Hello,

We sell equipment to small fabrication shops and need a benchtop welding positioner: a powered round-and-round table that also tilts, so that pipes, flanges and small tanks can be welded in the flat position. We expect to build 200 a year.

The table must carry 100 kg when level. Upright, it must hold 100 kg with the centre of mass 100 mm in front of the plate, and turn it with that centre up to 30 mm off the axis. It turns both ways at 0.5 to 5 rpm and stays put when the power goes. Tilt runs from level to 140°, in settings no more than 25° apart. Welders change it a few times a shift, before heavy work is clamped.

Fixtures are held with M10 bolts on circles from 140 to 220 mm. Flanges up to 500 mm across must turn clear of bench and frame with the plate upright, and pipe up to 45 mm must then pass right through the table.

The welding return is 150 A at 60% duty, through a 50 mm² lead with an M10 lug. That current must not reach bearings, gears or the mains earth. Expect spatter, grinding dust and knocks.

The machine is bolted to a bench with M8 bolts. Without work, pedal and leads, it must stay within 650 mm of width and 700 mm of depth, handles and plugs included. The level plate may be at most 450 mm above the bench. Two people lift it into place, so 45 kg is the limit. Supply is 230 V single phase. The welder's hands are busy, so running is by foot, with an emergency stop that can be placed within reach.

Our works is a sheet-metal and machining shop with two fitters. We have no foundry or moulding tools, and won't make any for this quantity.

Regards

**Design reasoning**

**What the upright plate asks for**

The level plate is the easy case. The hard one is 100 kg, say 1,000 N, 100 mm in front of the upright plate. Everything between plate and bench sees that load, and its lever depends on where I put the tilt axis.

An axis in the plane of the plate would halve the lever, but the arms would have to stand outside a 500 mm flange. With about 520 mm between them and feet reaching 77 mm beyond, the machine is wider than 650 mm. So I put the axis behind the plate and keep the frame narrow: two side plates, 296 mm over their outer faces, with the head between them. The plate face is 99 mm from the tilt axis, so the moment is 1,000 N × 0.199 m = 199 N m.

The tilt axis stands 300 mm above the bench and the spindle passes 11 mm ahead of it. Upright, the spindle is 289 mm up and a 500 mm flange clears the bench by 39 mm. Level, the face is at 399 mm. The front legs end about 5 mm behind the upright face, so a wide flange turns in front of them.

**Holding the tilt**

A second motor with a worm would tilt under load, but the tilt is set before heavy work goes on, so that drive would mostly be weight. A friction clamp at 50 mm radius would need 4 kN of friction, or 27 kN of clamping at a coefficient of 0.15. A pin does it directly. It passes through the near side plate into one of ten holes in the cheek of the head, 50 mm from the pivot: 0, 15, 30, 45, 60, 75, 90, 105, 120 and 140°.

The pin carries 199 / 0.05 = 4.0 kN. On its 7.96 mm nose that is 80 MPa in shear. With the force taken between the middles of the two 5 mm plates, bending is at most 4,000 × 3.25 / 49.5 = 263 MPa, which suits heat-treated 42CrMo4, with a yield of about 900 MPa and a hardened, ground nose. Clearances at both holes and the pivot add up to 0.11 mm, or 0.13° of play.

The near pivot takes the pin's reaction and half the load, about 4.5 kN. On a 15 mm journal, in a bush that the countersunk cheek backs over 4 mm, that is 75 MPa, nearly static; such bushes take about 250 MPa at rest. Each journal has a head inside the cheek and draws it through a disc spring on to a friction washer, with 950 N. Two washers at 16 mm mean radius and a coefficient of 0.45 give 14 N m, meant for the empty head while the pin is out. An M12 screw head in a curved slot of the far plate ends the travel. At 140° the head lies on that stop, so the last hole is 8.3 mm and the pin still drops in. A handle reaching about 200 mm from the tilt axis gives the operator leverage.

**Turning the table around an open bore**

A gearmotor on the spindle's axis would be simplest, but it blocks the pipe. I put it beside the spindle and drive through spur gears. The spindle has a 50 mm bore, and its tail leads out through the gear cover so that spatter falls clear of the teeth.

Work 30 mm off centre needs 1,000 × 0.03 = 30 N m. A bought 24 V worm gearmotor gives 10 N m at 20 rpm. Through 18 and 72 teeth at 95% efficiency that is 38 N m at 5 rpm, and 61 N m at peak. The worm locks itself, so there is no brake. At peak the tooth force is 61 / 0.072 = 850 N, or roughly 90 MPa at the root of the module 2 pinion over 16 mm of contact. Both gears are 42CrMo4, hobbed. The motor bracket's screws pass through slots in the head's front wall with 1 mm of shift each way, which sets the backlash.

Two taper roller bearings, 65 × 90 × 17, carry the spindle back to back. Even with only the 34 mm between their middles counted, the upper one sees 1,000 × 208.5 / 34 = 6.1 kN, small beside a static rating of more than 60 kN. The large bore sets the bearing, not the load. The hub is turned from steel: an aluminium one would grow about 0.06 mm more than the cups over 60 K and lose its 0.04 mm press.

**Keeping 150 A out of the bearings**

Current enters at the copper-plated faceplate and passes to a copper slip ring pressed on the spindle. Two copper-graphite shoes of 25 × 12.5 mm rub on it: 150 A / 6.25 cm² = 24 A/cm². Each spring gives 17 N on a new shoe and 12 N after 6 mm of wear. Two 16 mm² braids run to an insulated M10 terminal for the 50 mm² lead, and a clip on the deck takes the lead's pull.

Spindle, hub, gears and gearmotor case are therefore live with the work. I insulate them from the earthed deck: a laminate liner between it and the hub, a laminate pad between it and the motor bracket, and insulating bushes round their screws. The cover has 2 mm of air round the spindle's tail.

Holder, terminal and clip all end 25 mm or more below the plate, which leaves room for the M10 nuts. Eight 11 mm slots take bolts on circles from 125 to 248 mm, and that gives a plate 300 mm across flats. It is 12 mm thick.

**Sheet metal for frame and head**

A frame of welded tube would need a jig and machining after welding. At 200 a year, laser-cut and bent S355 suits this shop better. Each side plate is one 5 mm piece with its flanges and both feet. Its front leg splays 20°, which makes room for hanging work. The bottom flange is mitred at that kink, so it is welded there over a 3 mm strap. Without the weld the flange would carry nothing across the cut.

The side plates are cut back under the pivots, so that the faceplate's corners pass them with 25 mm or more at every setting. Fuller plates would leave 3 mm at 140° and 8 mm at 120°, and could crush a finger. Beside the stop slot 8 mm of the far plate remain. With 400 N at the handle, or 80 N m, against the stop, this strip works as a strut, 91 mm from the neck above the slot's end: 880 N, or 22 MPa. The far pivot carries about 720 N with work off centre. Even with the strip left out, that bends the neck with 720 × 41 / 276 = 107 MPa.

The head's deck is a 5 mm box, open below, with cheeks and skirts bent down. Its pivot and index holes are reamed after bending, through one jig plate that also serves the near side plate. Covers and control box are 2 mm sheet.

The feet must be bolted down. Loose, the machine would tip about the front edge of its feet, 123 mm behind the upright load. Its own 350 N would need a lever of 350 mm to balance that, more than the distance to the rear feet.

The control box closes the rear between the side plates. It holds a 24 V, 150 W supply and a board with speed regulator, reversing relay and stop relay. Pedal and emergency stop plug into the rear panel on their own leads; the two sockets have different pole counts. The screened motor cable loops to the head with slack for the whole tilt, and the panel's wires have slack so that it comes off with them on.

The box has no vents: grinding dust conducts, and would reach the electronics through them. Its floor runs to 0.3 mm from the hood, where a plain edge beside the screw tabs would leave slits of 4 mm. Sealant fills the corners of the front wall, and a plug closes the hole through which the load trimmer is set. Beside its top bend the rear panel leaves a hole of about 2 × 4 mm at each corner; sealant fills these too, and is renewed when the panel has been off.

**Putting it together**

Bushes, springs and journals go into the deck first, then liner and hub. The spindle enters from above; lower bearing, gear and ring nut follow from below. Then come the gearmotor on its bracket, covers, handle and contact. The head is hung on the far side plate, the near plate closes the frame, and the pivot bolts draw the journals home. The faceplate follows with four M8 screws. Taking it off again opens the way to the shoes.

**Check against the request**

- 100 kg level: met by calculation; the front feet share about 860 N, against 1,590 N upright, so the leg sees at most 320 × 860 / 1,590 = 173 MPa, under the 237 MPa allowed below.
- 100 kg upright: not met yet, and to be tested. Pin and pivots have margin, but I estimate 320 MPa at the worst spot of the leg, against a yield of 355 MPa. This is the thinnest margin in the machine. The trade asks for 1.5 here, or 355 / 1.5 = 237 MPa, so the front legs and their feet must be strengthened; how has to be worked out. Height alone won't do it, since the feet stand out to the side and twist the legs.
- Off-centre work: met, 38 N m against 30. It holds without power through the worm.
- Speed: 5 rpm met, both ways through the reversing relay; a steady 0.5 rpm under load depends on the regulator making up for the drop in the winding, to be tested.
- Tilt: met, ten settings to 140°, at most 20° apart. Friction won't hold a loaded head with the pin out, and level work hardly loads the pin, so it can be pulled by mistake. A self-locking hand worm for 199 N m and the head's own weight must replace the handle, and share the 8 kg left under the mass limit with the stronger legs; changing the tilt then takes longer.
- 500 mm flange, upright: met. Past 105° one that wide meets the legs. The plate's own corners pass the side plates with 25 mm or more at every setting.
- 45 mm pipe, upright: met, passing about 10 mm over the control box's screw heads. At lower settings the box or the bench stops a long pipe.
- Bolt circles: met, 125 to 248 mm.
- Return current: shoe loading as above; temperature rise to be tested. Insulation to be tested on every machine, since shoe dust conducts.
- Spatter, dust and knocks: to be tested. The bearings are shielded, and the control box is closed against grinding dust; how warm the closed box gets has to be tested.
- Space: met with the handle, 562 mm wide and about 595 mm deep over the control plugs, with the grip at its furthest; a mains plug has more than 100 mm. Plate at 399 mm. Room for the hand worm has to be checked.
- Mass: open. I aim at 35 kg and estimate 37 kg with pedal and hand control, but the hand worm and the stronger legs come on top and have to be worked out.
- M8 bench bolts, 230 V, foot control and movable stop: met.
- Works: met, no cast or moulded part of our own. Whether two fitters can build 200 a year has to be worked out from the assembly time.

The model that follows still has the handle and the weak legs. Each of them could hurt someone, so both hold up its release.

design.py (build123d, millimetres) builds the pieces and their assembly, and ends with product, the parts list, where each made piece names the folder of its shop programs. Its other words: bodies: what moves as one, the first standing still; joins: how the copies of a body hold; joints: a tree, each at 0 in the pose drawn; after: joints that move first; holds_by: the pair that keeps a setting, or hand, or load; stops: copies that meet at the end of a range; couples: gears, screws, belts and cables; followers: pushed along until they touch; springs: their two ends; cables: drawn only; order: each copy with the way it comes from, and how far; show: about six seconds of the product at work; stands: false if it is held, hung or bolted down; mounted: what a wall, door or bench holds; slack: loose by nature, but captive; beside: lies by the product; carries: the load of its use; yearly: how many are made in a year; spec: the ratings, loads, sizes and flows of such a product; drives: what moves each axis; tools: tool points with their payload. Part 1 of 3:

FILE: design.py
"""Benchtop welding positioner, kg: a motor turns the faceplate, a hand tilts it, a spring pin holds the tilt."""
import math
from functools import cache

from build123d import *


# ---- Axes. The head's pieces are drawn level, about the tilt axis; the table's pieces about the spindle's axis, at the same heights.
PIVOT_Z = 300  # tilt axis above the bench
SPINDLE_Y = -11  # spindle axis ahead of the tilt axis
TILT_STEPS = (0, 15, 30, 45, 60, 75, 90, 105, 120, 140)  # the ten positions of the spring pin
FIRST_OVERRUN, LAST_OVERRUN = 0.5, 0.1  # to the stops, past the first and the last step; the head lies on the last by its weight, and the pin drops in
TILT = TILT_STEPS[3]
SPIN = -22
PLATE, SHEET = 5, 2  # stock thicknesses; each is bent to an inside radius of one thickness
FIT_GAP = 0.3  # a side, where bent pieces nest: the coat takes half of it, and the screws close the rest
CLEAR = {3: 3.4, 4: 4.5, 5: 5.5, 6: 6.6, 8: 9, 10: 10.5}  # clearance holes by thread
PITCH = {3: 0.5, 4: 0.7, 5: 0.8, 6: 1, 8: 1.25, 10: 1.5, 12: 1.75}

# ---- Side plates
SIDE_X = 143  # inner face
SIDE_OUT = SIDE_X + PLATE
SIDE_FRONT, SIDE_REAR = -61, 235
SIDE_TOP, SIDE_PEAK_Y, SIDE_REAR_TOP = 320, 57, 238
KNEE_Z, KNEE_R, THROAT_Y, THROAT_SLOPE = 274, 45, 94, 41  # the throat lets the faceplate swing under; its corners pass at least 25 off at every step
LEG_Y, LEG_SPLAY, LEG_LENGTH, LEG_TOP = 82, 20, 185, 90
FLANGE_Z, FLANGE_WIDTH, FLANGE_RELIEF, MITRE_GAP = 40, 27, 0.6, 0.6
STRAP_T, STRAP_FROM, STRAP_TO, STRAP_REACH = 3, 9, 23, 25  # out from the plate's outer face, and each way from the mitre, which is welded through on to the strap
FOOT_WIDTH, FOOT_DROP, FOOT_TIP, FOOT_HOLE, FOOT_BOLT = 50, 37, 77, 62, 8  # out from the plate's outer face; M8 bench bolts
FRAME_BOLTS = [(y, z) for y in (177, 227) for z in (63, 227)]
STOP_R, STOP_ANGLE, STOP_SCREW, STOP_SLOT = 42, -150, 12, 19  # the stop screw's head runs in a slot of the far plate, 8 from its edge

# ---- Pivots. Each journal's head ties a cheek to its side plate through a disc spring, with 950 N; the 14 N m of friction hold the empty head
BUSH_BORE, BUSH_OD, BUSH_L, BUSH_FLANGE, BUSH_WALL = 15, 17, 9, 23, 1
BUSH_SINK_D = BUSH_OD + 2 * BUSH_WALL  # the seat's edge clears the bend under the rolled bush's flange
FRICTION_BORE, FRICTION_OD, FRICTION_T = 24, 40, 1.5  # between side plate and cheek
DISC_BORE, DISC_OD, DISC_T, DISC_FITTED = 20.4, 40, 1, 1.5  # DIN 2093 C 40, 2.3 high when free
THRUST_BORE, THRUST_OD, THRUST_T = 18, 30, 2  # between disc spring and head
SPIGOT_D, SPIGOT_L, SPIGOT_PRESS, JOURNAL_PLAY, JOURNAL_HEAD_T, PIVOT_WASHER_T = 12, 4.5, 0.03, 0.03, 4, 1.6
JOURNAL_L = FRICTION_T + PLATE + DISC_FITTED + THRUST_T

# ---- Spring pin, drawn along its axis from the near plate's outer face
PIN_R, PIN_D, PIN_NOSE, PIN_TRAVEL = 50, 8, 12.5, 8
PIN_PLAY = 0.04  # off the pin, in the holes of side plate and cheek, which are reamed through one jig plate: the locked head has 0.13 degrees of play
LAST_HOLE = 8.3  # takes up the error of the stop
PIN_ROOT_R, PIN_SINK_D = 0.5, 9.2
PIN_COLLAR_D, PIN_COLLAR_L, PIN_GUIDE_D, PIN_STEM_D = 13.8, 4, 9.8, 7.9
PIN_THREAD, PIN_THREAD_L, PIN_RELIEF_D, PIN_RELIEF_L = 6, 14, 4.4, 2
HOUSING_D, HOUSING_L, HOUSING_FLANGE_L, HOUSING_FLANGE_T, HOUSING_SCREWS = 18, 30, 46, 9, 32
HOUSING_BORE, HOUSING_DEPTH, HOUSING_EYE = 14, 26, 8
HOUSING_SINK_D, HOUSING_SINK = 7.5, 4
KNOB_Z, KNOB_L, KNOB_NECK_D, KNOB_LIP_D, KNOB_D, KNOB_DISC = 30.5, 24.5, 16.5, 22, 27, 7
KNOB_LIP = 3.5
KNOB_SOCKET_D, KNOB_SOCKET_L, KNOB_THREAD_L, KNOB_HOLE_L = 8, 4, 19.5, 21.5  # the stem in the socket takes a knock off the thread
PIN_SHOULDER = KNOB_Z + KNOB_SOCKET_L
PIN_SPRING = dict(wire=1.2, outer=13, active_coils=6, free_length=27, fitted_length=HOUSING_DEPTH - PIN_COLLAR_L)

# ---- Drive box
DECK_X = SIDE_X - FRICTION_T  # outer faces of the cheeks
DECK_TOP, DECK_FRONT, DECK_REAR, DECK_SKIRT = 31, -103, 100, -44
DECK_UNDER = DECK_TOP - PLATE
CORNER_GAP, CORNER_SLIT, CORNER_NOTCH, CORNER_EAR = 0.4, 1.5, 1.5, 5  # reliefs between the bends at a corner
COVER_TOP, COVER_SPLIT, GEAR_COVER_Z, MOTOR_COVER_Z = -26, 33, -53, -107
COVER_END, COVER_OUT = DECK_X - PLATE - CORNER_GAP, FIT_GAP + SHEET
COVER_FRONT, COVER_REAR = DECK_FRONT - COVER_OUT, DECK_REAR + COVER_OUT
COVER_SCREW_Z, GEAR_COVER_SCREWS, MOTOR_COVER_SCREWS = -35, (-125, 17), (43, 125)
BRACKET_X, BRACKET_WIDTH, BRACKET_SCREWS, BRACKET_SCREW_Z = 87, 68, 50, -14
BRACKET_T, BRACKET_Z, BRACKET_TOP, BRACKET_REAR = 6, -42, -4, -26
BRACKET_SHIFT = 1  # each way in the deck's slots: it sets the backlash
COVER_GLAND = (48, -76)  # y and z on the motor cover's inner wall, clear of a pipe through the spindle
GLAND_HOLE = 12.2

# ---- Faceplate
FACE_Z, FACE_T, FACE_FLATS, FACE_CORNER_R, FACE_CHAMFER = 99, 12, 300, 15, 0.5
SLOTS, SLOT_WIDTH, SLOT_FROM, SLOT_TO = 8, 11, 62.5, 124  # for M10 bolts
RINGS, RING_DEPTH = (136, 236), 0.4  # centring rings
FACE_SCREWS, FACE_PCD = 4, 83
CLAMP_ROOM = 25  # free under the plate, all round, for the nuts and ends of the M10 bolts
SINK = 2.24  # ISO 10642: head across, by thread

# ---- Spindle and hub
SPINDLE_BORE, NOSE_D, NOSE_PLAY, NOSE_LEAD_IN = 50, 62, 0.04, 1
DRUM_D, DRUM_Z, COLLAR_D, COLLAR_T, COLLAR_PLAY = 99, 46, 102, 2, 0.4  # the drum is knurled, so that the slip ring holds when it is hot
DRUM_THREAD_L, DRUM_HOLE_L = 16, 20
RING_OD, RING_PRESS, RING_GROOVES, GROOVE_PITCH, GROOVE_W, GROOVE_DEPTH = 106, 0.1, 7, 3.5, 1.5, 1
BEARING_BORE, BEARING_OD, BEARING_T, BEARING_CUP = 65, 90, 17, 14  # taper roller bearing 32913
UPPER_SEAT, LOWER_SEAT = 16, -1  # the hub's two shoulders
CUP_PRESS, CONE_PRESS, CONE_SEAT_END, GEAR_PLAY = 0.04, 0.025, -16, 0.03  # P7 round the cups, ground to m5 under the cones and g5 under the gear
SEAL_D, SEAL_OD, SEAL_W = 75, 95, 10
HUB_D, HUB_TOP, HUB_PLAY, HUB_SCREWS, HUB_PCD = 102, 45, 0.3, 4, 130
HUB_FLANGE_D, HUB_FLANGE_T, HUB_WEB_D, HUB_GAP = 146, 12, 82, 0.5  # the gap over the gear seals the lower bearing
HUB_BOTTOM = LOWER_SEAT - BEARING_T + HUB_GAP
NUT_OD, NUT_T, NUT_PITCH, SPINDLE_THREAD_FROM, SPINDLE_THREAD_END = 85, 14, 2, -49, -30  # lock nut KMK 13, M65 x 2
TAIL_D, SPINDLE_END = 55, -58  # the tail leads the bore out through the gear cover, so that spatter falls clear of the gears
LEAD_IN = 0.5

# ---- Insulation. Hub and motor bracket stand on laminate and their screws in bushes, so that no welding current passes bearings, gears or earth wire
INSULATION, LINER_WALL = 2, 4  # the wall is thicker where the dust of the shoes settles
HUB_FACE, DECK_HOLE, LINER_D = DECK_UNDER - INSULATION, HUB_D + 2 * LINER_WALL, HUB_FLANGE_D + 2 * INSULATION
PAD_WIDTH, PAD_HEIGHT, PAD_R = BRACKET_WIDTH + 2 * INSULATION, 26, 3
SLEEVES, SLEEVE_L, SLEEVE_FLANGE_T, SLEEVE_PLAY = {6: (8, 14), 8: (10, 18)}, 6, 1.5, 0.3  # sleeve and flange across, by thread
HUB_WASHER_T, BRACKET_WASHER_T = 1.6, 1.6  # steel washers spread the screws' force over the flanges of the bushes

# ---- Drive: 20 rpm and 10 N m at the gearmotor, 4 : 1 to the table
MODULE, GEAR_TEETH, PINION_TEETH, BACKLASH = 2, 72, 18, 0.08
RATIO = GEAR_TEETH / PINION_TEETH
GEAR_WIDTH, PINION_WIDTH, PINION_Z, MESH_ANGLE = 16, 20, -35, -30
GEAR_TOP = LOWER_SEAT - BEARING_T
GEAR_Z = GEAR_TOP - GEAR_WIDTH
CENTRES = MODULE * (GEAR_TEETH + PINION_TEETH) / 2
MOTOR_X, MOTOR_Y = CENTRES * math.cos(math.radians(MESH_ANGLE)), SPINDLE_Y + CENTRES * math.sin(math.radians(MESH_ANGLE))
GEAR_KEY = dict(b=6, length=14, shaft=3.5, hub=2.8)  # DIN 6885 A
PINION_KEY = dict(b=4, length=16, shaft=2.5, hub=1.8)  # DIN 6885 A
GEAR_KEY_Z = GEAR_TOP - 0.5 - GEAR_KEY["length"] / 2
MOTOR_RPM, MOTOR_RATED, MOTOR_PEAK, GEAR_EFFICIENCY = 20, 10, 16, 0.95
MOTOR_SHAFT, MOTOR_PILOT, MOTOR_SCREWS, MOTOR_TAP = 12, 22, 32, 12
MOTOR_BOX_D, MOTOR_BOX_H, MOTOR_D, MOTOR_OFFSET, MOTOR_AXIS_Z, MOTOR_FROM, MOTOR_TO = 60, 54, 60, 26, -27, 35, 143
MOTOR_SOCKET = (-14, 66, -34)
CLIP_T, CLIP_GROOVE = 1, 11.5  # DIN 471, 12 x 1

# ---- Welding current: slip ring, two sprung shoes, terminal, return lead. The contact is drawn along x from the spindle's axis
CONTACT_ANGLE = 135
SHOE_WIDTH, SHOE_T, SHOE_BACK, SHOE_OFFSET, SHOE_PLAY, SHOE_LIFT = 25, 12.5, 78, 14, 0.2, 3  # copper-graphite brushes, IEC 60136: 24 A/cm2 at 150 A
BRAID_D, BRAID_SET, BRAID_NOTCH = 6, 8, 7
BASE_T, HOLDER_FROM, HOLDER_TO, HOLDER_WALL, HOLDER_WIDTH, HOLDER_CORNER_R = 16, 56, 100, 4, 64, 3
HOLDER_Z, HOLDER_TOP = DECK_TOP + BASE_T, FACE_Z - FACE_T - CLAMP_ROOM
CHANNEL_H, CHANNEL_R, CHANNEL_END, SPRING_BORE = SHOE_T + SHOE_PLAY, 3.5, 85, 11.5
CONTACT_Z, SPRING_SEAT = HOLDER_Z + CHANNEL_H / 2, HOLDER_TO - HOLDER_WALL
HOLDER_SCREWS, HOLDER_SINK_D, HOLDER_SINK = [(92, -26), (92, 26)], 7.5, 6
SHOE_SPRING = dict(wire=0.9, outer=11, active_coils=8, free_length=39, fitted_length=SPRING_SEAT - SHOE_BACK)  # 17 N on a new shoe, 12 N after 6 of wear
POST_AT, POST_TURN, POST_D, POST_L, POST_SCREWS, POST_EAR, POST_H, POST_COLLAR_T, POST_STUD_L = (-105, 12), -65, 22, 50, 38, 5, 12, 2, 19
LEAD_D, LUG_WIDTH, LUG_T, LUG_TUBE, LUG_REACH, LUG_CRIMP = 14, 21, 3, 16, 47, 24
BRAID_LUG_WIDTH, BRAID_LUG_T, BRAID_LUG_TUBE, BRAID_LUG_BORE, BRAID_LUG_REACH, BRAID_LUG_CRIMP, BRAID_LUG_TURN, LUG_WASHER_T = 17, 2.4, 10.6, 8.2, 33, 15, 195, 2
LEAD_CLIP_AT, LEAD_CLIP_R, LEAD_CLIP_HOLE, LEAD_CLIP_T, PILLAR_L, PILLAR_TAP = (-80, -78), 9.3, 14, 1.8, 10, 7  # takes the pull of the lead
LUG_AT, LUG_LEAN, LUG_TURN = (-71, -138, 96), 21, 35  # where the free lug hangs
LEAD_HANGS = [LUG_AT[0], -158, 215]

# ---- Tilt handle
HANDLE_X, BAR_D, BAR_FLATS, BAR_REAR, BAR_FLAT_L, BAR_L = -105, 16, 12, -28, 78, 119  # the grip passes the far plate with 27 for the fingers
BAR_SCREWS, BAR_WASHER_T, BAR_THREAD, BAR_THREAD_L, BAR_RELIEF_D, BAR_RELIEF_L = (12, 52), 1.6, 12, 28, 9.4, 4
GRIP_D, GRIP_L = 22, 58
GRIP_THREAD_L, GRIP_HOLE_L = 31, 37

# ---- Control box
BOX_FRONT, BOX_REAR, BOX_BOTTOM, BOX_TOP, BOX_KNEE, BOX_SLOPE = 160, 363, 25, 252, 212, 9
BOX_IN = SIDE_X - SHEET
BOX_HEEL = BOX_REAR - (BOX_KNEE - BOX_BOTTOM) * math.tan(math.radians(BOX_SLOPE))
FLOOR_Z = BOX_BOTTOM + SHEET
TOP_SCREWS, SIDE_SCREW = [(x, 329) for x in (-119, 0, 119)], (316, 37)
WING_Y, TAB_FROM, TAB_TO, LIP_L = 240, 245, 325, 18  # flanges of the chassis
PANEL_L, PANEL_FLANGE_Y = 188, 318
CLINCH = {4: (5.4, 7.9, 2), 6: (8.7, 11, 4)}  # shank, body, height
BOX_GLAND = (-50, 225)  # x and z on the front wall, clear of a pipe through the spindle
SUPPLY_AT, SUPPLY_SIZE, SUPPLY_HOLES, SUPPLY_STEP, SUPPLY_PITCH = (-55, 240), (159, 97, 30), (117, 77), 17, 9.5
BOARD_AT, BOARD_SIZE, BOARD_T, STANDOFF_L, STANDOFF_D = (80, 240), (84, 120), 1.6, 16, 4.2
BOARD_HOLES = [(x, y) for x in (-37, 37) for y in (-55, -15, 55)]
MSTB, XH, PH = (5.08, 22), (2.5, 10), (2, 8)  # pitch and height of the board's connectors; no plug fits another's header
BOARD_PLUGS = {"supply": (-33, 2, 2, MSTB), "motor": (-33, -29.5, 3, MSTB), "start": (-26, 47, 4, XH), "stop": (-14, 47, 2, XH), "direction": (-0.5, 47, 5, XH),
               "pedal": (12, 47, 2, PH), "speed": (25, 47, 3, XH)}  # x, y, poles, family
TRIMMER_AT, TRIMMER_HOLE = (17.9, 42.3, 8.8), 5  # the screw of the load trimmer on the board; it is set through the rear panel, and a plug closes the hole
FLOOR_EARTHS, HOOD_EARTH = [(-30, 308, 180), (10, 308, 0), (-80, 308, 180)], (295, 140)  # x, y and the way that the terminal points; y and z
EARTH_L, TERMINAL_T, LOCK_WASHER_T = 10, 0.8, 0.9  # each earth wire has a stud of its own
WIRE_LOOP = (250, 205)  # y and z of the slack that lets the rear panel come off with its wires on
STOP_POLES, PEDAL_POLES = 2, 3  # neither plug fits the other's socket
# On the rear panel, seen from behind, from the middle of its knee
INLET_AT, SPEED_AT, DIRECTION_AT, START_AT = (-5, -100), (-90, -45), (-40, -45), (5, -40)
STOP_SOCKET_AT, PEDAL_SOCKET_AT = (-90, -105), (-50, -105)
PANEL_EARTHS = [(60, -120, 180), (85, -120, 0)]
PANEL_SCREWS = [(x, -177) for x in (-110, 0, 110)]
INLET_CUT, SOCKET_HOLE, POT_HOLE, POT_TAB, TOGGLE_HOLE = (27.5, 47.5), 16.2, 7.3, 7.8, 12.2  # IEC 60320 C14; GX16
PEDAL_AT, HAND_AT, CORD_D = (-235, 560), (-65, 470), 6

UP = (Align.CENTER, Align.CENTER, Align.MIN)
DOWN = (Align.CENTER, Align.CENTER, Align.MAX)
ALONG_X, AGAINST_X, ALONG_Y, AGAINST_Y, FLIP = Rot(0, 90, 0), Rot(0, -90, 0), Rot(-90, 0, 0), Rot(90, 0, 0), Rot(180, 0, 0)  # where a part's z points

HEAD = Pos(0, 0, PIVOT_Z) * Rot(TILT, 0, 0)
ON_SPINDLE = Pos(0, SPINDLE_Y, 0)
TABLE = HEAD * ON_SPINDLE * Rot(0, 0, SPIN)
ON_CONTACT = ON_SPINDLE * Rot(0, 0, CONTACT_ANGLE)
ON_POST = Pos(*POST_AT, DECK_TOP) * Rot(0, 0, POST_TURN)
ON_MOTOR = Pos(MOTOR_X, MOTOR_Y, BRACKET_Z)
ON_HANDLE = Pos(HANDLE_X, BAR_REAR, DECK_TOP + BAR_FLATS / 2) * AGAINST_Y
PINION = HEAD * ON_MOTOR * Rot(0, 0, MESH_ANGLE + 180 - 180 / PINION_TEETH - (SPIN - MESH_ANGLE) * RATIO)
PIN = Pos(SIDE_OUT, PIN_R, PIVOT_Z) * ALONG_X
PANEL = Pos(0, BOX_REAR, BOX_KNEE) * Rot(-BOX_SLOPE, 0, 0) * Rot(0, 0, 180) * AGAINST_Y
SUPPLY = Pos(*SUPPLY_AT, FLOOR_Z)
BOARD = Pos(*BOARD_AT, BOX_BOTTOM + STANDOFF_L)


def polar(r, angle):
    return r * math.cos(math.radians(angle)), r * math.sin(math.radians(angle))


def circle_of(count, pcd):
    return [polar(pcd / 2, 360 * k / count) for k in range(count)]


def corners_of(across, along):
    return [(i * across / 2, j * along / 2) for i in (-1, 1) for j in (-1, 1)]


def outline(*corners):
    """A closed outline through (x, y), or (x, y, radius) where the corner is round."""
    with BuildSketch() as shape:
        Polygon(*[c[:2] for c in corners], align=None)
        for x, y, radius in [c for c in corners if len(c) == 3]:
            fillet(shape.vertices().sort_by_distance((x, y, 0))[0], radius)
    return shape.sketch


def turned(*profile, mode=Mode.ADD):
    """Revolves an outline of (radius, z) about z."""
    revolve(Plane.XZ * outline(*profile), Axis.Z, mode=mode)


def drilled(d, depth):
    """The outline of a blind hole that goes up from z = 0 and ends in the drill's point."""
    return (d / 2, depth), (0, depth + d / 2 / math.tan(math.radians(70)))


def wall(plane, t, *corners):
    """A flat wall of sheet metal, t thick above its plane."""
    extrude(plane * outline(*corners), t, dir=plane.z_dir)


def fold(plane, t, at, way, angle, span):
    """A bend that leaves the wall at a point, in the direction way; a positive angle folds up. Gives the next wall's plane, with y leading on."""
    start = plane.location * Pos(*at) * Rot(0, 0, way - 90)
    centre = Pos(0, 0, 2 * t if angle > 0 else -t)
    section = start * (Plane.XZ * outline((span[0], 0), (span[1], 0), (span[1], t), (span[0], t)))
    revolve(section, Axis((start * centre).position, Plane(start).x_dir * math.copysign(1, angle)), abs(angle))
    return Plane(start * centre * Rot(angle, 0, 0) * centre.inverse())


def pierce(d, t, *places):
    """Holes through a wall t thick, from each place on its face inward."""
    with Locations(*places):
        Cylinder(d / 2, t, align=DOWN, mode=Mode.SUBTRACT)


# ---- Where the fasteners stand: on the face that they bear on, z outward
FRAME_BOLT_PLACES = [Pos(side * SIDE_OUT, y, z) * way for side, way in ((1, ALONG_X), (-1, AGAINST_X)) for y, z in FRAME_BOLTS]
SIDE_SCREW_PLACES = [Pos(side * SIDE_X, *SIDE_SCREW) * way for side, way in ((1, ALONG_X), (-1, AGAINST_X))]
TOP_SCREW_PLACES = [Pos(x, y, BOX_TOP) for x, y in TOP_SCREWS]
PANEL_SCREW_PLACES = [PANEL * Pos(x, y) for x, y in PANEL_SCREWS]
PIVOTS = [Pos(side * SIDE_OUT, 0, PIVOT_Z) * way for side, way in ((1, ALONG_X), (-1, AGAINST_X))]
CHEEKS = [Pos(side * DECK_X, 0, 0) * way for side, way in ((1, ALONG_X), (-1, AGAINST_X))]
STRAPS = [Pos(side * SIDE_OUT, LEG_Y, FLANGE_Z - STRAP_T) * Rot(0, 0, 90 - side * (90 - LEG_SPLAY / 2)) for side in (1, -1)]  # x along the mitre
PIN_SCREW_PLACES = [PIN * Pos(0, side * HOUSING_SCREWS / 2) for side in (-1, 1)]
STOP_PLACE = Pos(-DECK_X, *polar(STOP_R, STOP_ANGLE)) * AGAINST_X
INDEX_PLACES = [Pos(DECK_X, *polar(PIN_R, -step)) * ALONG_X for step in TILT_STEPS]
HUB_SCREW_PLACES = [ON_SPINDLE * Pos(x, y, DECK_TOP) for x, y in circle_of(HUB_SCREWS, HUB_PCD)]
HOLDER_SCREW_PLACES = [ON_CONTACT * Pos(x, y, DECK_TOP) for x, y in HOLDER_SCREWS]
POST_SCREW_PLACES = [ON_POST * Pos(0, side * POST_SCREWS / 2) for side in (-1, 1)]
LEAD_CLIP = Pos(*LEAD_CLIP_AT, DECK_TOP + PILLAR_L)
PILLAR_PLACE = LEAD_CLIP * Pos(LEAD_CLIP_HOLE, 0, -PILLAR_L)
HANDLE_SCREW_PLACES = [Pos(HANDLE_X, BAR_REAR - along, DECK_TOP) for along in BAR_SCREWS]
MOTOR_SCREW_PLACES = [ON_MOTOR * Pos(x, y, BRACKET_T) for x, y in corners_of(MOTOR_SCREWS, MOTOR_SCREWS)]
SUPPLY_SCREW_PLACES = [SUPPLY * Pos(x, y, -SHEET) * FLIP for x, y in corners_of(*SUPPLY_HOLES)]
STANDOFF_PLACES = [BOARD * Pos(x, y, -STANDOFF_L) for x, y in BOARD_HOLES]
FLOOR_STUDS = [Pos(x, y, FLOOR_Z) * Rot(0, 0, angle) for x, y, angle in FLOOR_EARTHS]
PANEL_STUDS = [PANEL * Pos(x, y, -SHEET) * FLIP * Rot(0, 0, angle) for x, y, angle in PANEL_EARTHS]
HOOD_STUD = Pos(-BOX_IN, *HOOD_EARTH) * ALONG_X
EARTHS = [*FLOOR_STUDS, *PANEL_STUDS, HOOD_STUD]
COVER_GLAND_PLACE = Pos(COVER_SPLIT, *COVER_GLAND) * AGAINST_X
BOX_GLAND_PLACE = Pos(BOX_GLAND[0], BOX_FRONT, BOX_GLAND[1]) * AGAINST_Y
TRIMMER_SCREW = (BOARD * Pos(0, 0, BOARD_T) * Pos(*TRIMMER_AT)).position
TRIMMER_PLACE = PANEL * Pos(-TRIMMER_SCREW.X, (TRIMMER_SCREW.Z - BOX_KNEE) / math.cos(math.radians(BOX_SLOPE)))


def on_covers(xs):
    """Places on a cover's front and rear ends."""
    return [Pos(x, y, COVER_SCREW_Z) * way for y, way in ((COVER_FRONT, AGAINST_Y), (COVER_REAR, ALONG_Y)) for x in xs]


def inward(places, depth):
    return [place * Pos(0, 0, -depth) for place in places]


BRACKET_SCREW_PLACES = [Pos(BRACKET_X + side * BRACKET_SCREWS / 2, DECK_FRONT, BRACKET_SCREW_Z) * AGAINST_Y for side in (-1, 1)]
GEAR_COVER_PLACES, MOTOR_COVER_PLACES = on_covers(GEAR_COVER_SCREWS), on_covers(MOTOR_COVER_SCREWS)
WING_PLACES, TAB_PLACES = inward(FRAME_BOLT_PLACES, PLATE + SHEET + FIT_GAP), inward(SIDE_SCREW_PLACES, SHEET + FIT_GAP)  # on the chassis


# ---- Frame
def flange_and_foot(web, at, way, length, hand):
    """The flange under a side plate's web, mitred at the kink, with a stepped foot at its free end."""
    t, splay = PLATE, math.tan(math.radians(LEG_SPLAY / 2))
    edge, tab, end = FLANGE_WIDTH - t, FOOT_DROP - 2 * t, hand * FOOT_WIDTH
    root, mitre = hand * (length - t * splay - FLANGE_RELIEF), hand * (length - FLANGE_WIDTH * splay - MITRE_GAP / 2)
    flange = fold(web, t, at, way, 90, (0, root))
    wall(flange, t, (0, 0), (root, 0), (mitre, edge), (end, edge, 2.5), (end, tab), (0, tab))
    drop = fold(flange, t, (0, tab), 90, -90, (0, end))
    wall(drop, t, (0, 0), (end, 0), (end, FLANGE_Z - 3 * t), (0, FLANGE_Z - 3 * t))
    foot = fold(drop, t, (0, FLANGE_Z - 3 * t), 90, 90, (0, end))
    heel = FOOT_DROP + 2 * t
    wall(foot, t, (0, 0), (end, 0), (end, FOOT_TIP - heel, 10), (0, FOOT_TIP - heel, 10))
    pierce(CLEAR[FOOT_BOLT], t, foot.location * Pos(end / 2, FOOT_HOLE - heel, t))


@cache
def side_plate_blank():
    t = PLATE
    setback = t * math.tan(math.radians(LEG_SPLAY / 2))
    kink, low, leg_length = LEG_Y + setback, FLANGE_Z + 2 * t, LEG_LENGTH - setback
    throat_z = KNEE_Z - (THROAT_Y - SIDE_FRONT) * math.tan(math.radians(THROAT_SLOPE))
    web = Plane.YZ.offset(SIDE_X)
    with BuildPart() as plate:
        wall(web, t, (kink, low), (SIDE_REAR, low), (SIDE_REAR, SIDE_REAR_TOP, 5), (SIDE_PEAK_Y, SIDE_TOP, 10), (SIDE_FRONT, SIDE_TOP, 10),
             (SIDE_FRONT, KNEE_Z, KNEE_R), (THROAT_Y, throat_z, 10), (THROAT_Y, LEG_TOP, 10), (kink, LEG_TOP))
        flange_and_foot(web, (SIDE_REAR, low), 270, SIDE_REAR - LEG_Y, 1)
        leg = fold(web, t, (kink, low), 180, LEG_SPLAY, (0, LEG_TOP - low))
        wall(leg, t, (0, 0), (LEG_TOP - low, 0), (LEG_TOP - low, leg_length, 10), (0, leg_length))
        flange_and_foot(leg, (0, leg_length), 180, LEG_LENGTH, -1)
        pierce(CLEAR[6], t, *FRAME_BOLT_PLACES[:len(FRAME_BOLTS)])
        pierce(SPIGOT_D, t, PIVOTS[0])
    return plate.part


def make_near_side_plate():
    with BuildPart() as plate:
        add(side_plate_blank())
        with Locations(PIN):
            CounterSinkHole(PIN_D / 2, PIN_SINK_D / 2, PLATE, 90)
        pierce(4, PLATE, *PIN_SCREW_PLACES)  # M4
    return plate.part


def make_far_side_plate():
    short = math.degrees((STOP_SLOT - CAP_HEADS[STOP_SCREW][0]) / 2 / STOP_R)  # the head meets each end of the slot
    sweep_of_screw = CenterArc((0, PIVOT_Z), STOP_R, STOP_ANGLE - FIRST_OVERRUN + short, FIRST_OVERRUN + TILT_STEPS[-1] + LAST_OVERRUN - 2 * short)
    with BuildPart() as plate:
        add(side_plate_blank())
        mirror(about=Plane.YZ, mode=Mode.REPLACE)
        with BuildSketch(Plane.YZ.offset(-SIDE_OUT)):
            SlotArc(sweep_of_screw, STOP_SLOT)
        extrude(amount=PLATE, dir=(1, 0, 0), mode=Mode.SUBTRACT)
    return plate.part


@cache
def make_mitre_strap():
    half = LEG_SPLAY / 2
    inner, outer = [r / math.cos(math.radians(half)) for r in (STRAP_FROM, STRAP_TO)]
    x, y = polar(STRAP_REACH, 90 - half)
    with BuildPart() as strap:
        wall(Plane.XY, STRAP_T, (inner, 0), (inner + x, -y, 3), (outer + x, -y, 3), (outer, 0), (outer + x, y, 3), (inner + x, y, 3))
    return strap.part


@cache
def make_pivot_journal():
    spigot, journal, head, c = (SPIGOT_D + SPIGOT_PRESS) / 2, (BUSH_BORE - JOURNAL_PLAY) / 2, THRUST_OD / 2, LEAD_IN  # pressed in the side plate; runs in the bush
    end = -JOURNAL_L - JOURNAL_HEAD_T
    with BuildPart() as part:
        turned((4, SPIGOT_L), (spigot - c, SPIGOT_L), (spigot, SPIGOT_L - c), (spigot, 0), (journal - 0.3, 0), (journal, -0.3), (journal, -JOURNAL_L, 0.4), (head, -JOURNAL_L),
               (head, end + c), (head - c, end), (4, end))  # M8 through
    return part.part


def make_control_chassis():
    t, half, front = SHEET, BOX_IN - FIT_GAP - 2 * SHEET, BOX_FRONT + 2 * SHEET
    lip_angle = 90 - BOX_SLOPE
    rear = BOX_HEEL - t / math.cos(math.radians(BOX_SLOPE)) - 2 * t * math.tan(math.radians(lip_angle / 2))
    height, wing = BOX_TOP - t - CORNER_GAP - BOX_BOTTOM - 2 * t, WING_Y - front
    floor = Plane.XY.offset(BOX_BOTTOM)
    with BuildPart() as chassis:
        wall(floor, t, (-half, front), (half, front), (half, rear), (-half, rear))
        face = fold(floor, t, (0, front), 270, 90, (-half, half))
        wall(face, t, (-half, 0), (half, 0), (half, height), (-half, height))
        for side, way in ((1, 0), (-1, 180)):
            # Beside the tabs the floor closes on the hood, and at the rear on the panel; sealant fills the corners of the front wall and the top corners of the rear panel
            inner, rim, corner = side * half, side * (half + 2 * t), side * (half - t + CORNER_GAP)
            wall(floor, t, (inner, front), (rim, front), (rim, TAB_FROM - CORNER_GAP), (inner, TAB_FROM - CORNER_GAP))
            wall(floor, t, (inner, TAB_TO + CORNER_GAP), (rim, TAB_TO + CORNER_GAP), (rim, rear + 3), (corner, rear + 3), (corner, rear), (inner, rear))
            reach = height / 2 - t
            plane = fold(face, t, (side * half, height / 2), way, 90, (-reach, reach))
            wall(plane, t, (-reach, 0), (reach, 0), (reach, wing, 5), (-reach, wing, 5))
            reach = (TAB_TO - TAB_FROM) / 2
            plane = fold(floor, t, (side * half, TAB_FROM + reach), way, 90, (-reach, reach))
            wall(plane, t, (-reach, 0), (reach, 0), (reach, LIP_L, 3), (-reach, LIP_L, 3))
        lip = fold(floor, t, (0, rear), 90, lip_angle, (t - half, half - t))
        wall(lip, t, (t - half, 0), (half - t, 0), (half - t, LIP_L, 3), (t - half, LIP_L, 3))
        pierce(CLINCH[6][0], t, *WING_PLACES)
        pierce(CLINCH[4][0], t, *TAB_PLACES, *inward(PANEL_SCREW_PLACES, t))
        pierce(CLEAR[3], t, *SUPPLY_SCREW_PLACES)
        pierce(STANDOFF_D, t, *[place * FLIP for place in STANDOFF_PLACES])
        pierce(4, t, *FLOOR_STUDS)
        pierce(GLAND_HOLE, t, BOX_GLAND_PLACE)
    return chassis.part


def make_control_hood():
    t, half, low = SHEET, SIDE_X - 2 * SHEET, BOX_TOP - 2 * SHEET
    top = Plane.XY.offset(BOX_TOP - t)
    with BuildPart() as hood:
        wall(top, t, (-half, BOX_FRONT), (half, BOX_FRONT), (half, BOX_REAR), (-half, BOX_REAR))
        for side, way in ((1, 0), (-1, 180)):
            plane = fold(top, t, (side * half, 0), way, -90, (-side * BOX_FRONT, -side * BOX_REAR))
            wall(plane, t, (-side * BOX_FRONT, 0), (-side * BOX_REAR, 0), (-side * BOX_REAR, low - BOX_KNEE, 50), (-side * BOX_HEEL, low - BOX_BOTTOM, 3), (-side * BOX_FRONT, low - BOX_BOTTOM, 3))
        pierce(CLEAR[6], t, *inward(FRAME_BOLT_PLACES, PLATE))
        pierce(CLEAR[4], t, *SIDE_SCREW_PLACES, *TOP_SCREW_PLACES)
        pierce(4, t, HOOD_STUD)
    return hood.part


def make_rear_panel():
    t, half, narrow = SHEET, BOX_IN - CORNER_GAP, BOX_IN - SHEET - CORNER_GAP
    setback = 2 * t * math.tan(math.radians(BOX_SLOPE / 2))
    low, high, length, depth = BOX_KNEE + setback, BOX_TOP - 3 * t, PANEL_L - setback, BOX_REAR - 2 * t - PANEL_FLANGE_Y
    upright = Plane.XZ.offset(-BOX_REAR)
    with BuildPart() as panel:
        wall(upright, t, (-half, low), (half, low), (half, high), (-half, high))
        flange = fold(upright, t, (0, high), 90, 90, (-narrow, narrow))
        wall(flange, t, (-narrow, 0), (narrow, 0), (narrow, depth, 3), (-narrow, depth, 3))
        slope = fold(upright, t, (0, low), 270, BOX_SLOPE, (-half, half))
        wall(slope, t, (-half, 0), (half, 0), (half, length, 2), (-half, length, 2))
        pierce(CLINCH[4][0], t, *inward(TOP_SCREW_PLACES, t))
        pierce(CLEAR[4], t, *PANEL_SCREW_PLACES)
        pierce(4, t, *PANEL_STUDS)
        pierce(TRIMMER_HOLE, t, TRIMMER_PLACE)
        with BuildSketch(Plane(PANEL)):
            with Locations(INLET_AT):
                RectangleRounded(*INLET_CUT, 1.5)
            with Locations(START_AT, STOP_SOCKET_AT, PEDAL_SOCKET_AT):
                Circle(SOCKET_HOLE / 2)
            with Locations(DIRECTION_AT):
                Circle(TOGGLE_HOLE / 2)
            with Locations(SPEED_AT):
                Circle(POT_HOLE / 2)
                with Locations((POT_TAB, 0)):
                    Circle(1.5)
        extrude(amount=-t, mode=Mode.SUBTRACT)
    return panel.part


def make_control_board():
    with BuildPart() as board:
        with BuildSketch():
            Rectangle(*BOARD_SIZE)
            with Locations(*BOARD_HOLES):
                Circle(1.6, mode=Mode.SUBTRACT)
        extrude(amount=BOARD_T)
    return board.part


# ---- Spring pin
def make_index_pin():
    nose, collar, guide, stem, c = (PIN_D - PIN_PLAY) / 2, PIN_COLLAR_D / 2, PIN_GUIDE_D / 2, PIN_STEM_D / 2, LEAD_IN
    stop, end, relief, thread = HOUSING_DEPTH - PIN_TRAVEL, PIN_SHOULDER + PIN_THREAD_L, PIN_RELIEF_D / 2, PIN_THREAD / 2
    with BuildPart() as pin:
        turned((0, -PIN_NOSE), (nose - 0.8, -PIN_NOSE), (nose, 0.8 - PIN_NOSE), (nose, 0, PIN_ROOT_R), (collar, 0), (collar, PIN_COLLAR_L), (guide, PIN_COLLAR_L, PIN_ROOT_R), (guide, stop), (stem, stop),
               (stem, PIN_SHOULDER), (relief, PIN_SHOULDER), (relief, PIN_SHOULDER + PIN_RELIEF_L), (thread, PIN_SHOULDER + PIN_RELIEF_L), (thread, end - c), (thread - c, end), (0, end))
    return pin.part


def make_pin_housing():
    with BuildPart() as housing:
        with BuildSketch():
            SlotOverall(HOUSING_FLANGE_L, HOUSING_D, rotation=90)
        extrude(amount=HOUSING_FLANGE_T)
        Cylinder(HOUSING_D / 2, HOUSING_L, align=UP)
        Cylinder(HOUSING_BORE / 2, HOUSING_DEPTH, align=UP, mode=Mode.SUBTRACT)
        Cylinder(HOUSING_EYE / 2, HOUSING_L, align=UP, mode=Mode.SUBTRACT)
        chamfer(housing.faces().sort_by(Axis.Z)[0].inner_wires().edges() + housing.faces().sort_by(Axis.Z)[-1].outer_wire().edges(), LEAD_IN)
        with Locations(*[(0, side * HOUSING_SCREWS / 2, HOUSING_FLANGE_T) for side in (-1, 1)]):
            CounterBoreHole(CLEAR[4] / 2, HOUSING_SINK_D / 2, HOUSING_SINK, HOUSING_FLANGE_T)
    return housing.part


def make_pin_knob():
    neck, lip, disc, under = KNOB_NECK_D / 2, KNOB_LIP_D / 2, KNOB_D / 2, KNOB_L - KNOB_DISC
    with BuildPart() as knob:
        turned((PIN_THREAD / 2, 0), (neck - LEAD_IN, 0), (neck, LEAD_IN), (neck, under - KNOB_LIP, 1), (lip, under - KNOB_LIP, 1), (lip, under), (disc, under, 1.5), (disc, KNOB_L, 2),
               (0, KNOB_L), (0, KNOB_THREAD_L), (PIN_THREAD / 2, KNOB_THREAD_L))
        core = PIN_THREAD - PITCH[PIN_THREAD]
        turned((0, 0), (core / 2, 0), *drilled(core, KNOB_HOLE_L), mode=Mode.SUBTRACT)
        Cylinder(KNOB_SOCKET_D / 2, KNOB_SOCKET_L, align=UP, mode=Mode.SUBTRACT)
    return knob.part


def coil(wire, outer, fitted_length, **_):
    with BuildPart() as spring:
        Cylinder(outer / 2, fitted_length, align=UP)
        Cylinder(outer / 2 - wire, fitted_length, align=UP, mode=Mode.SUBTRACT)
    return spring.part


def make_pin_spring():
    return coil(**PIN_SPRING)


@cache
def make_shoe_spring():
    return coil(**SHOE_SPRING)


# ---- Drive box
def make_deck():
    t, half, front, rear, low = PLATE, DECK_X - 2 * PLATE, DECK_FRONT + 2 * PLATE, DECK_REAR - 2 * PLATE, DECK_TOP - 2 * PLATE
    top, neck = Plane.XY.offset(DECK_UNDER), half - CORNER_SLIT
    with BuildPart() as deck:
        wall(top, t, (-half, front), (half, front), (half, rear), (-half, rear))
        for y, way in ((front, 270), (rear, 90)):
            skirt = fold(top, t, (0, y), way, -90, (-neck, neck))
            wall(skirt, t, (-neck, 0), (neck, 0), (neck, CORNER_NOTCH), (COVER_END, CORNER_NOTCH), (COVER_END, low - DECK_SKIRT),
                 (-COVER_END, low - DECK_SKIRT), (-COVER_END, CORNER_NOTCH), (-neck, CORNER_NOTCH))
        for side, way, bottom in ((1, 0, MOTOR_COVER_Z), (-1, 180, GEAR_COVER_Z)):
            a, b = -side * COVER_FRONT, -side * COVER_REAR
            ears = -side * (front - CORNER_EAR), -side * (rear + CORNER_EAR)
            cheek = fold(top, t, (side * half, 0), way, -90, ears)
            wall(cheek, t, (a, 0, 3), (b, 0, 3), (b, low - bottom, 10 if side > 0 else 3), (a, low - bottom, 3))
        pierce(DECK_HOLE, t, ON_SPINDLE * Pos(0, 0, DECK_TOP))
        pierce(SLEEVES[8][0] + SLEEVE_PLAY, t, *HUB_SCREW_PLACES)
        with BuildSketch(*[Plane(place) for place in BRACKET_SCREW_PLACES]):
            SlotCenterToCenter(2 * BRACKET_SHIFT, SLEEVES[6][0] + SLEEVE_PLAY)
        extrude(amount=-t, mode=Mode.SUBTRACT)
        with Locations(*CHEEKS):
            CounterSinkHole(BUSH_OD / 2, BUSH_SINK_D / 2, t, 90)
        pierce(PIN_D, t, *INDEX_PLACES[:-1])
        pierce(LAST_HOLE, t, INDEX_PLACES[-1])
        pierce(STOP_SCREW, t, STOP_PLACE)  # tapped
        pierce(5, t, *HANDLE_SCREW_PLACES, *POST_SCREW_PLACES, PILLAR_PLACE)  # M5
        pierce(4, t, *HOLDER_SCREW_PLACES, *inward(GEAR_COVER_PLACES + MOTOR_COVER_PLACES, COVER_OUT))  # M4
    return deck.part


def make_motor_bracket():
    t, half, floor = BRACKET_T, BRACKET_WIDTH / 2, Plane.XY.offset(BRACKET_Z)
    front, height = DECK_FRONT + PLATE + INSULATION + 2 * t, BRACKET_TOP - BRACKET_Z - 2 * t
    with BuildPart() as bracket:
        wall(floor, t, (BRACKET_X - half, front), (BRACKET_X + half, front), (BRACKET_X + half, BRACKET_REAR, t), (BRACKET_X - half, BRACKET_REAR, t))
        leg = fold(floor, t, (BRACKET_X, front), 270, 90, (-half, half))
        wall(leg, t, (-half, 0), (half, 0), (half, height, t), (-half, height, t))
        pierce(6, t, *inward(BRACKET_SCREW_PLACES, PLATE + INSULATION))  # M6
        pierce(MOTOR_PILOT, t, ON_MOTOR * Pos(0, 0, t))
        with Locations(*MOTOR_SCREW_PLACES):
            CounterSinkHole(CLEAR[5] / 2, SINK * 5 / 2, t, 90)
    return bracket.part


def make_bracket_pad():
    with BuildPart() as pad:
        with BuildSketch():
            RectangleRounded(PAD_WIDTH, PAD_HEIGHT, PAD_R)
            with GridLocations(BRACKET_SCREWS, 0, 2, 1):
                Circle((SLEEVES[6][0] + SLEEVE_PLAY) / 2, mode=Mode.SUBTRACT)
        extrude(amount=INSULATION)
    return pad.part


def make_gear_cover():
    t, left, right, front, rear = SHEET, -COVER_END, COVER_SPLIT - CORNER_GAP, COVER_FRONT + 2 * SHEET, COVER_REAR - 2 * SHEET
    floor, half, height = Plane.XY.offset(GEAR_COVER_Z), (right - left) / 2, COVER_TOP - GEAR_COVER_Z - 2 * t
    with BuildPart() as cover:
        wall(floor, t, (left, front), (right, front), (right, rear), (left, rear))
        for y, way in ((front, 270), (rear, 90)):
            end = fold(floor, t, (left + half, y), way, 90, (-half, half))
            wall(end, t, (-half, 0), (half, 0), (half, height, t), (-half, height, t))
        pierce(CLEAR[4], t, *GEAR_COVER_PLACES)
        pierce(TAIL_D + 2 * INSULATION, t, ON_SPINDLE * Pos(0, 0, GEAR_COVER_Z + t))
    return cover.part


def make_motor_cover():
    t, front, rear = SHEET, COVER_FRONT, COVER_REAR
    inner, middle, half = COVER_SPLIT + 2 * t, (front + rear) / 2, (rear - front) / 2 - 2 * t
    floor = Plane.XY.offset(MOTOR_COVER_Z)
    with BuildPart() as cover:
        wall(floor, t, (inner, middle - half), (COVER_END, middle - half), (COVER_END, middle + half), (inner, middle + half))
        height = COVER_TOP - MOTOR_COVER_Z - 2 * t
        for side, way in ((-1, 270), (1, 90)):
            end = fold(floor, t, (0, middle + side * half), way, 90, (side * inner, side * COVER_END))
            wall(end, t, (side * COVER_SPLIT, 0), (side * COVER_END, 0), (side * COVER_END, height, t), (side * COVER_SPLIT, height, t))
        side_wall = fold(floor, t, (inner, middle), 180, 90, (-half, half))
        reach, height = half + t - CORNER_GAP, GEAR_COVER_Z - MOTOR_COVER_Z - t
        wall(side_wall, t, (-reach, 0), (reach, 0), (reach, height), (-reach, height))
        pierce(CLEAR[4], t, *MOTOR_COVER_PLACES)
        pierce(GLAND_HOLE, t, COVER_GLAND_PLACE)
    return cover.part


def make_bearing_hub():
    r, flange, seat, seal, web, c = (HUB_D - HUB_PLAY) / 2, HUB_FLANGE_D / 2, (BEARING_OD - CUP_PRESS) / 2, SEAL_OD / 2, HUB_WEB_D / 2, LEAD_IN
    under = HUB_FACE - HUB_FLANGE_T
    with BuildPart() as hub:
        turned((seal + c, HUB_TOP), (r - 2 * c, HUB_TOP), (r, HUB_TOP - 2 * c), (r, HUB_FACE), (flange - c, HUB_FACE), (flange, HUB_FACE - c), (flange, under + c), (flange - c, under),
               (r, under, 1), (r, HUB_BOTTOM + c), (r - c, HUB_BOTTOM), (seat + c, HUB_BOTTOM), (seat, HUB_BOTTOM + c), (seat, LOWER_SEAT), (web, LOWER_SEAT), (web, UPPER_SEAT),
               (seat, UPPER_SEAT), (seat, HUB_TOP - SEAL_W - c), (seat + c, HUB_TOP - SEAL_W), (seal, HUB_TOP - SEAL_W), (seal, HUB_TOP - c))
        pierce(8, HUB_FLANGE_T, *[Pos(x, y, HUB_FACE) for x, y in circle_of(HUB_SCREWS, HUB_PCD)])  # M8
    return hub.part


def make_hub_liner():
    """Its flange lies clamped between hub and deck, at 5 MPa with the rated load; its spigot only centres the hub."""
    bore, spigot, flange, c = HUB_D / 2, (DECK_HOLE - HUB_PLAY) / 2, LINER_D / 2, LEAD_IN
    with BuildPart() as liner:
        turned((bore + c, HUB_FACE), (flange, HUB_FACE), (flange, DECK_UNDER), (spigot, DECK_UNDER), (spigot, DECK_TOP - c), (spigot - c, DECK_TOP), (bore, DECK_TOP), (bore, HUB_FACE + c))
        pierce(SLEEVES[8][0] + SLEEVE_PLAY, INSULATION, *[Pos(x, y, DECK_UNDER) for x, y in circle_of(HUB_SCREWS, HUB_PCD)])
    return liner.part


def make_handle_bar():
    r, thread, relief, end, c = BAR_D / 2, BAR_THREAD / 2, BAR_RELIEF_D / 2, BAR_L + BAR_THREAD_L, 2 * LEAD_IN
    with BuildPart() as bar:
        turned((0, 0), (r, 0), (r, BAR_L), (relief, BAR_L), (relief, BAR_L + BAR_RELIEF_L), (thread, BAR_L + BAR_RELIEF_L), (thread, end - c), (thread - c, end), (0, end))
        with Locations(*[(0, side * (BAR_FLATS + BAR_D) / 2, 0) for side in (-1, 1)]):
            Box(BAR_D, BAR_D, BAR_FLAT_L, align=UP, mode=Mode.SUBTRACT)
        pierce(CLEAR[5], BAR_FLATS, *[Pos(0, BAR_FLATS / 2, along) * ALONG_Y for along in BAR_SCREWS])
    return bar.part


def make_handle_grip():
    core = BAR_THREAD - PITCH[BAR_THREAD]
    with BuildPart() as grip:
        turned((BAR_THREAD / 2, 0), (GRIP_D / 2, 0, 1.5), (GRIP_D / 2, GRIP_L, 1.5), (0, GRIP_L), (0, GRIP_THREAD_L), (BAR_THREAD / 2, GRIP_THREAD_L))
        turned((0, 0), (core / 2, 0), *drilled(core, GRIP_HOLE_L), mode=Mode.SUBTRACT)
    return grip.part


def holder_outline():
    half, r = HOLDER_WIDTH / 2, HOLDER_CORNER_R
    return outline((HOLDER_FROM, -half, r), (HOLDER_TO, -half, r), (HOLDER_TO, half, r), (HOLDER_FROM, half, r))


def make_holder_base():
    with BuildPart() as base:
        extrude(Plane.XY.offset(DECK_TOP) * holder_outline(), BASE_T, dir=(0, 0, 1))
        pierce(CLEAR[4], BASE_T, *[Pos(x, y, HOLDER_Z) for x, y in HOLDER_SCREWS])
    return base.part


def make_shoe_holder():
    """Two channels, open toward the base, guide the shoes and keep them from turning; each braid leaves through its spring's bore and a notch in the end wall."""
    under, shoes = Plane.XY.offset(HOLDER_Z), [(CHANNEL_END, side * SHOE_OFFSET) for side in (-1, 1)]
    with BuildPart() as holder:
        extrude(under * holder_outline(), HOLDER_TOP - HOLDER_Z, dir=(0, 0, 1))
        with BuildSketch(under):
            with Locations(*shoes):
                RectangleRounded(CHANNEL_END, SHOE_WIDTH + SHOE_PLAY, CHANNEL_R, align=(Align.MAX, Align.CENTER))
        extrude(amount=CHANNEL_H, mode=Mode.SUBTRACT)
        with Locations(*[(x, y, HOLDER_Z) for x, y in shoes]):
            Box(HOLDER_TO - CHANNEL_END, BRAID_NOTCH, (CHANNEL_H + BRAID_NOTCH) / 2, align=(Align.MIN, Align.CENTER, Align.MIN), mode=Mode.SUBTRACT)
        pierce(SPRING_BORE, SPRING_SEAT - CHANNEL_END, *[Pos(x, y, CONTACT_Z) * AGAINST_X for x, y in shoes])
        with Locations(*[(x, y, HOLDER_TOP) for x, y in HOLDER_SCREWS]):
            CounterBoreHole(CLEAR[4] / 2, HOLDER_SINK_D / 2, HOLDER_SINK, HOLDER_TOP - HOLDER_Z)
    return holder.part


# ---- Table
def make_faceplate():
    with BuildPart() as plate:
        with BuildSketch(Plane.XY.offset(FACE_Z - FACE_T)) as shape:
            RegularPolygon(FACE_FLATS / 2, 8, major_radius=False, rotation=22.5)
            fillet(shape.vertices(), FACE_CORNER_R)
        extrude(amount=FACE_T)
        chamfer(plate.faces().sort_by(Axis.Z)[-1].edges(), FACE_CHAMFER)
        with BuildSketch(Plane.XY.offset(FACE_Z)):
            Circle(NOSE_D / 2)
            with PolarLocations((SLOT_FROM + SLOT_TO) / 2, SLOTS):
                SlotCenterToCenter(SLOT_TO - SLOT_FROM, SLOT_WIDTH)
        extrude(amount=-FACE_T, mode=Mode.SUBTRACT)
        turned((0, FACE_Z - FACE_T), (NOSE_D / 2 + NOSE_LEAD_IN, FACE_Z - FACE_T), (NOSE_D / 2, FACE_Z - FACE_T + NOSE_LEAD_IN), (0, FACE_Z - FACE_T + NOSE_LEAD_IN), mode=Mode.SUBTRACT)
        for d in RINGS:
            turned((d / 2 - RING_DEPTH, FACE_Z), (d / 2, FACE_Z - RING_DEPTH), (d / 2 + RING_DEPTH, FACE_Z), mode=Mode.SUBTRACT)
        with Locations(*[(x, y, FACE_Z) for x, y in circle_of(FACE_SCREWS, FACE_PCD)]):
            CounterSinkHole(CLEAR[8] / 2, SINK * 8 / 2, FACE_T, 90)
    return plate.part

def make_spindle(stock=0):
    """stock is what the lathe leaves for grinding, on the seal's land and on the seats of bearings and gear."""
    bore, nose, drum, collar, c = SPINDLE_BORE / 2, (NOSE_D - NOSE_PLAY) / 2, (DRUM_D + RING_PRESS) / 2, COLLAR_D / 2, LEAD_IN
    land, seat, gear, thread, tail = SEAL_D / 2 + stock, (BEARING_BORE + CONE_PRESS) / 2 + stock, (BEARING_BORE - GEAR_PLAY) / 2 + stock, BEARING_BORE / 2, TAIL_D / 2
    under, shoulder, core = FACE_Z - FACE_T, UPPER_SEAT + BEARING_T, 8 - PITCH[8]
    with BuildPart() as spindle:
        turned((bore + c, FACE_Z), (nose - c, FACE_Z), (nose, FACE_Z - c), (nose, under), (drum - c, under), (drum, under - c), (drum, DRUM_Z + COLLAR_T), (collar, DRUM_Z + COLLAR_T),
               (collar, DRUM_Z), (land, DRUM_Z, 0.8), (land, shoulder + 4 * c), (land - c, shoulder), (seat, shoulder), (seat, CONE_SEAT_END), (gear, CONE_SEAT_END - c),
               (gear, SPINDLE_THREAD_END + 4 * c), (thread, SPINDLE_THREAD_END + 2 * c), (thread, SPINDLE_THREAD_FROM + 3 * c), (thread - 3 * c, SPINDLE_THREAD_FROM), (tail, SPINDLE_THREAD_FROM, 0.8),
               (tail, SPINDLE_END + c), (tail - c, SPINDLE_END), (bore + c, SPINDLE_END), (bore, SPINDLE_END + c), (bore, FACE_Z - c))
        places = [Pos(x, y, under) for x, y in circle_of(FACE_SCREWS, FACE_PCD)]
        pierce(8, DRUM_THREAD_L, *places)  # M8
        pierce(core, DRUM_HOLE_L, *places)
        with BuildSketch(Plane.YZ.offset(BEARING_BORE / 2)):
            with Locations((0, GEAR_KEY_Z)):
                SlotOverall(GEAR_KEY["length"], GEAR_KEY["b"], rotation=90)
        extrude(amount=-GEAR_KEY["shaft"], mode=Mode.SUBTRACT)
    return spindle.part


def groove_heights():
    middle = (HOLDER_TOP + FACE_Z - FACE_T) / 2 - 1
    return [middle + (k - (RING_GROOVES - 1) / 2) * GROOVE_PITCH for k in range(RING_GROOVES)]


def make_slip_ring():
    low, seat, high, c = DRUM_Z, DRUM_Z + COLLAR_T, FACE_Z - FACE_T, LEAD_IN
    bore, recess, r = DRUM_D / 2, (COLLAR_D + COLLAR_PLAY) / 2, RING_OD / 2
    with BuildPart() as ring:
        turned((recess, low), (r - c, low), (r, low + c), (r, high - c), (r - c, high), (bore + c, high), (bore, high - c), (bore, seat + c), (bore + c, seat), (recess, seat))
        with BuildSketch(Plane.XZ):  # cooling ribs, above the plain track of the shoes
            with Locations(*[(r, z) for z in groove_heights()]):
                Rectangle(2 * GROOVE_DEPTH, GROOVE_W)
        revolve(axis=Axis.Z, mode=Mode.SUBTRACT)
    return ring.part


def gear_outline(teeth):
    """Involute teeth of 20 degrees, with a tooth on +x."""
    pitch, pressure = MODULE * teeth / 2, math.radians(20)
    base, tip, root = pitch * math.cos(pressure), pitch + MODULE, pitch - 1.25 * MODULE
    start = max(base, root + 0.3 * MODULE)

    def half_tooth(r):
        roll = math.acos(base / r)
        return math.degrees((math.pi * MODULE / 2 - BACKLASH) / (2 * pitch) + math.tan(pressure) - pressure - math.tan(roll) + roll)

    radii = [start + (tip - start) * (k / 5) ** 1.5 for k in range(6)]
    foot = half_tooth(start) + math.degrees(0.25 * MODULE / root)
    with BuildSketch() as wheel:
        with BuildLine():
            for k in range(teeth):
                middle = 360 * k / teeth
                for side in (-1, 1):
                    flank = Spline(*[polar(r, middle + side * half_tooth(r)) for r in radii])
                    TangentArc(flank @ 0, polar(root, middle + side * foot), tangent=-(flank % 0))
                RadiusArc(polar(tip, middle - half_tooth(tip)), polar(tip, middle + half_tooth(tip)), -tip)
                RadiusArc(polar(root, middle + foot), polar(root, middle + 360 / teeth - foot), -root)
        make_face()
    return wheel.sketch


def spur_gear(teeth, width, bore, key):
    with BuildPart() as gear:
        extrude(gear_outline(teeth), width, dir=(0, 0, 1))
        turned((0, 0), (bore / 2 + LEAD_IN, 0), (bore / 2, LEAD_IN), (bore / 2, width - LEAD_IN), (bore / 2 + LEAD_IN, width), (0, width), mode=Mode.SUBTRACT)
        Box(bore / 2 + key["hub"], key["b"], width, align=(Align.MIN, Align.CENTER, Align.MIN), mode=Mode.SUBTRACT)
    return gear.part


def make_spindle_gear():
    return spur_gear(GEAR_TEETH, GEAR_WIDTH, BEARING_BORE, GEAR_KEY)


def make_pinion():
    return spur_gear(PINION_TEETH, PINION_WIDTH, MOTOR_SHAFT, PINION_KEY)


# ---- Bought: fasteners
CAP_HEADS = {3: (5.5, 2.5), 4: (7, 3), 5: (8.5, 4), 6: (10, 5), 8: (13, 6), 12: (18, 10)}  # ISO 4762: head across, key
PAN_HEADS = {3: (5.6, 2.4)}  # ISO 7045: across, height
SINK_KEYS = {5: 3, 8: 5}  # ISO 10642
HEX_HEADS = {6: (10, 4), 8: (13, 5.3)}  # ISO 4017: across flats, height
BOLT_CAPS = {6: (14, 8), 8: (17, 7.5)}  # across, height


def hexagon(flats, z, height, mode=Mode.ADD):
    with BuildSketch(Plane.XY.offset(z)) as shape:
        RegularPolygon(flats / 2, 6, major_radius=False)
    extrude(shape.sketch, height, mode=mode)


def shank(d, length):
    return (d / 2, 0.08 * d - length), (0.42 * d, -length), (0, -length)


@cache
def make_cap_screw(d, length):
    head, key = CAP_HEADS[d]
    with BuildPart() as screw:
        turned((0, d), (0.45 * head, d), (head / 2, 0.9 * d), (head / 2, 0), (d / 2, 0), *shank(d, length))
        hexagon(key, 0.45 * d, d, Mode.SUBTRACT)
    return screw.part


@cache
def make_countersunk_screw(d, length):
    with BuildPart() as screw:
        turned((0, 0), (SINK * d / 2, 0), (d / 2, (1 - SINK) * d / 2), *shank(d, length))
        hexagon(SINK_KEYS[d], -0.44 * d, d, Mode.SUBTRACT)
    return screw.part


@cache
def make_pan_screw(d, length):
    head, height = PAN_HEADS[d]
    with BuildPart() as screw:
        turned((0, height), (head / 2, height, 0.55 * height), (head / 2, 0), (d / 2, 0), *shank(d, length))
        with Locations(Pos(0, 0, height), Pos(0, 0, height) * Rot(0, 0, 90)):
            Box(d, d / 5, height, mode=Mode.SUBTRACT)
    return screw.part


@cache
def make_hex_bolt(d, length):
    flats, height = HEX_HEADS[d]
    with BuildPart() as bolt:
        hexagon(flats, 0, height)
        turned((0, 0), (d / 2, 0), *shank(d, length))
    return bolt.part


@cache
def make_bolt_cap(d):
    (across, height), (flats, depth) = BOLT_CAPS[d], HEX_HEADS[d]
    with BuildPart() as cap:
        turned((0, 0), (across / 2, 0), (across / 2, height, across / 3), (0, height))
        hexagon(flats, 0, depth, Mode.SUBTRACT)
    return cap.part
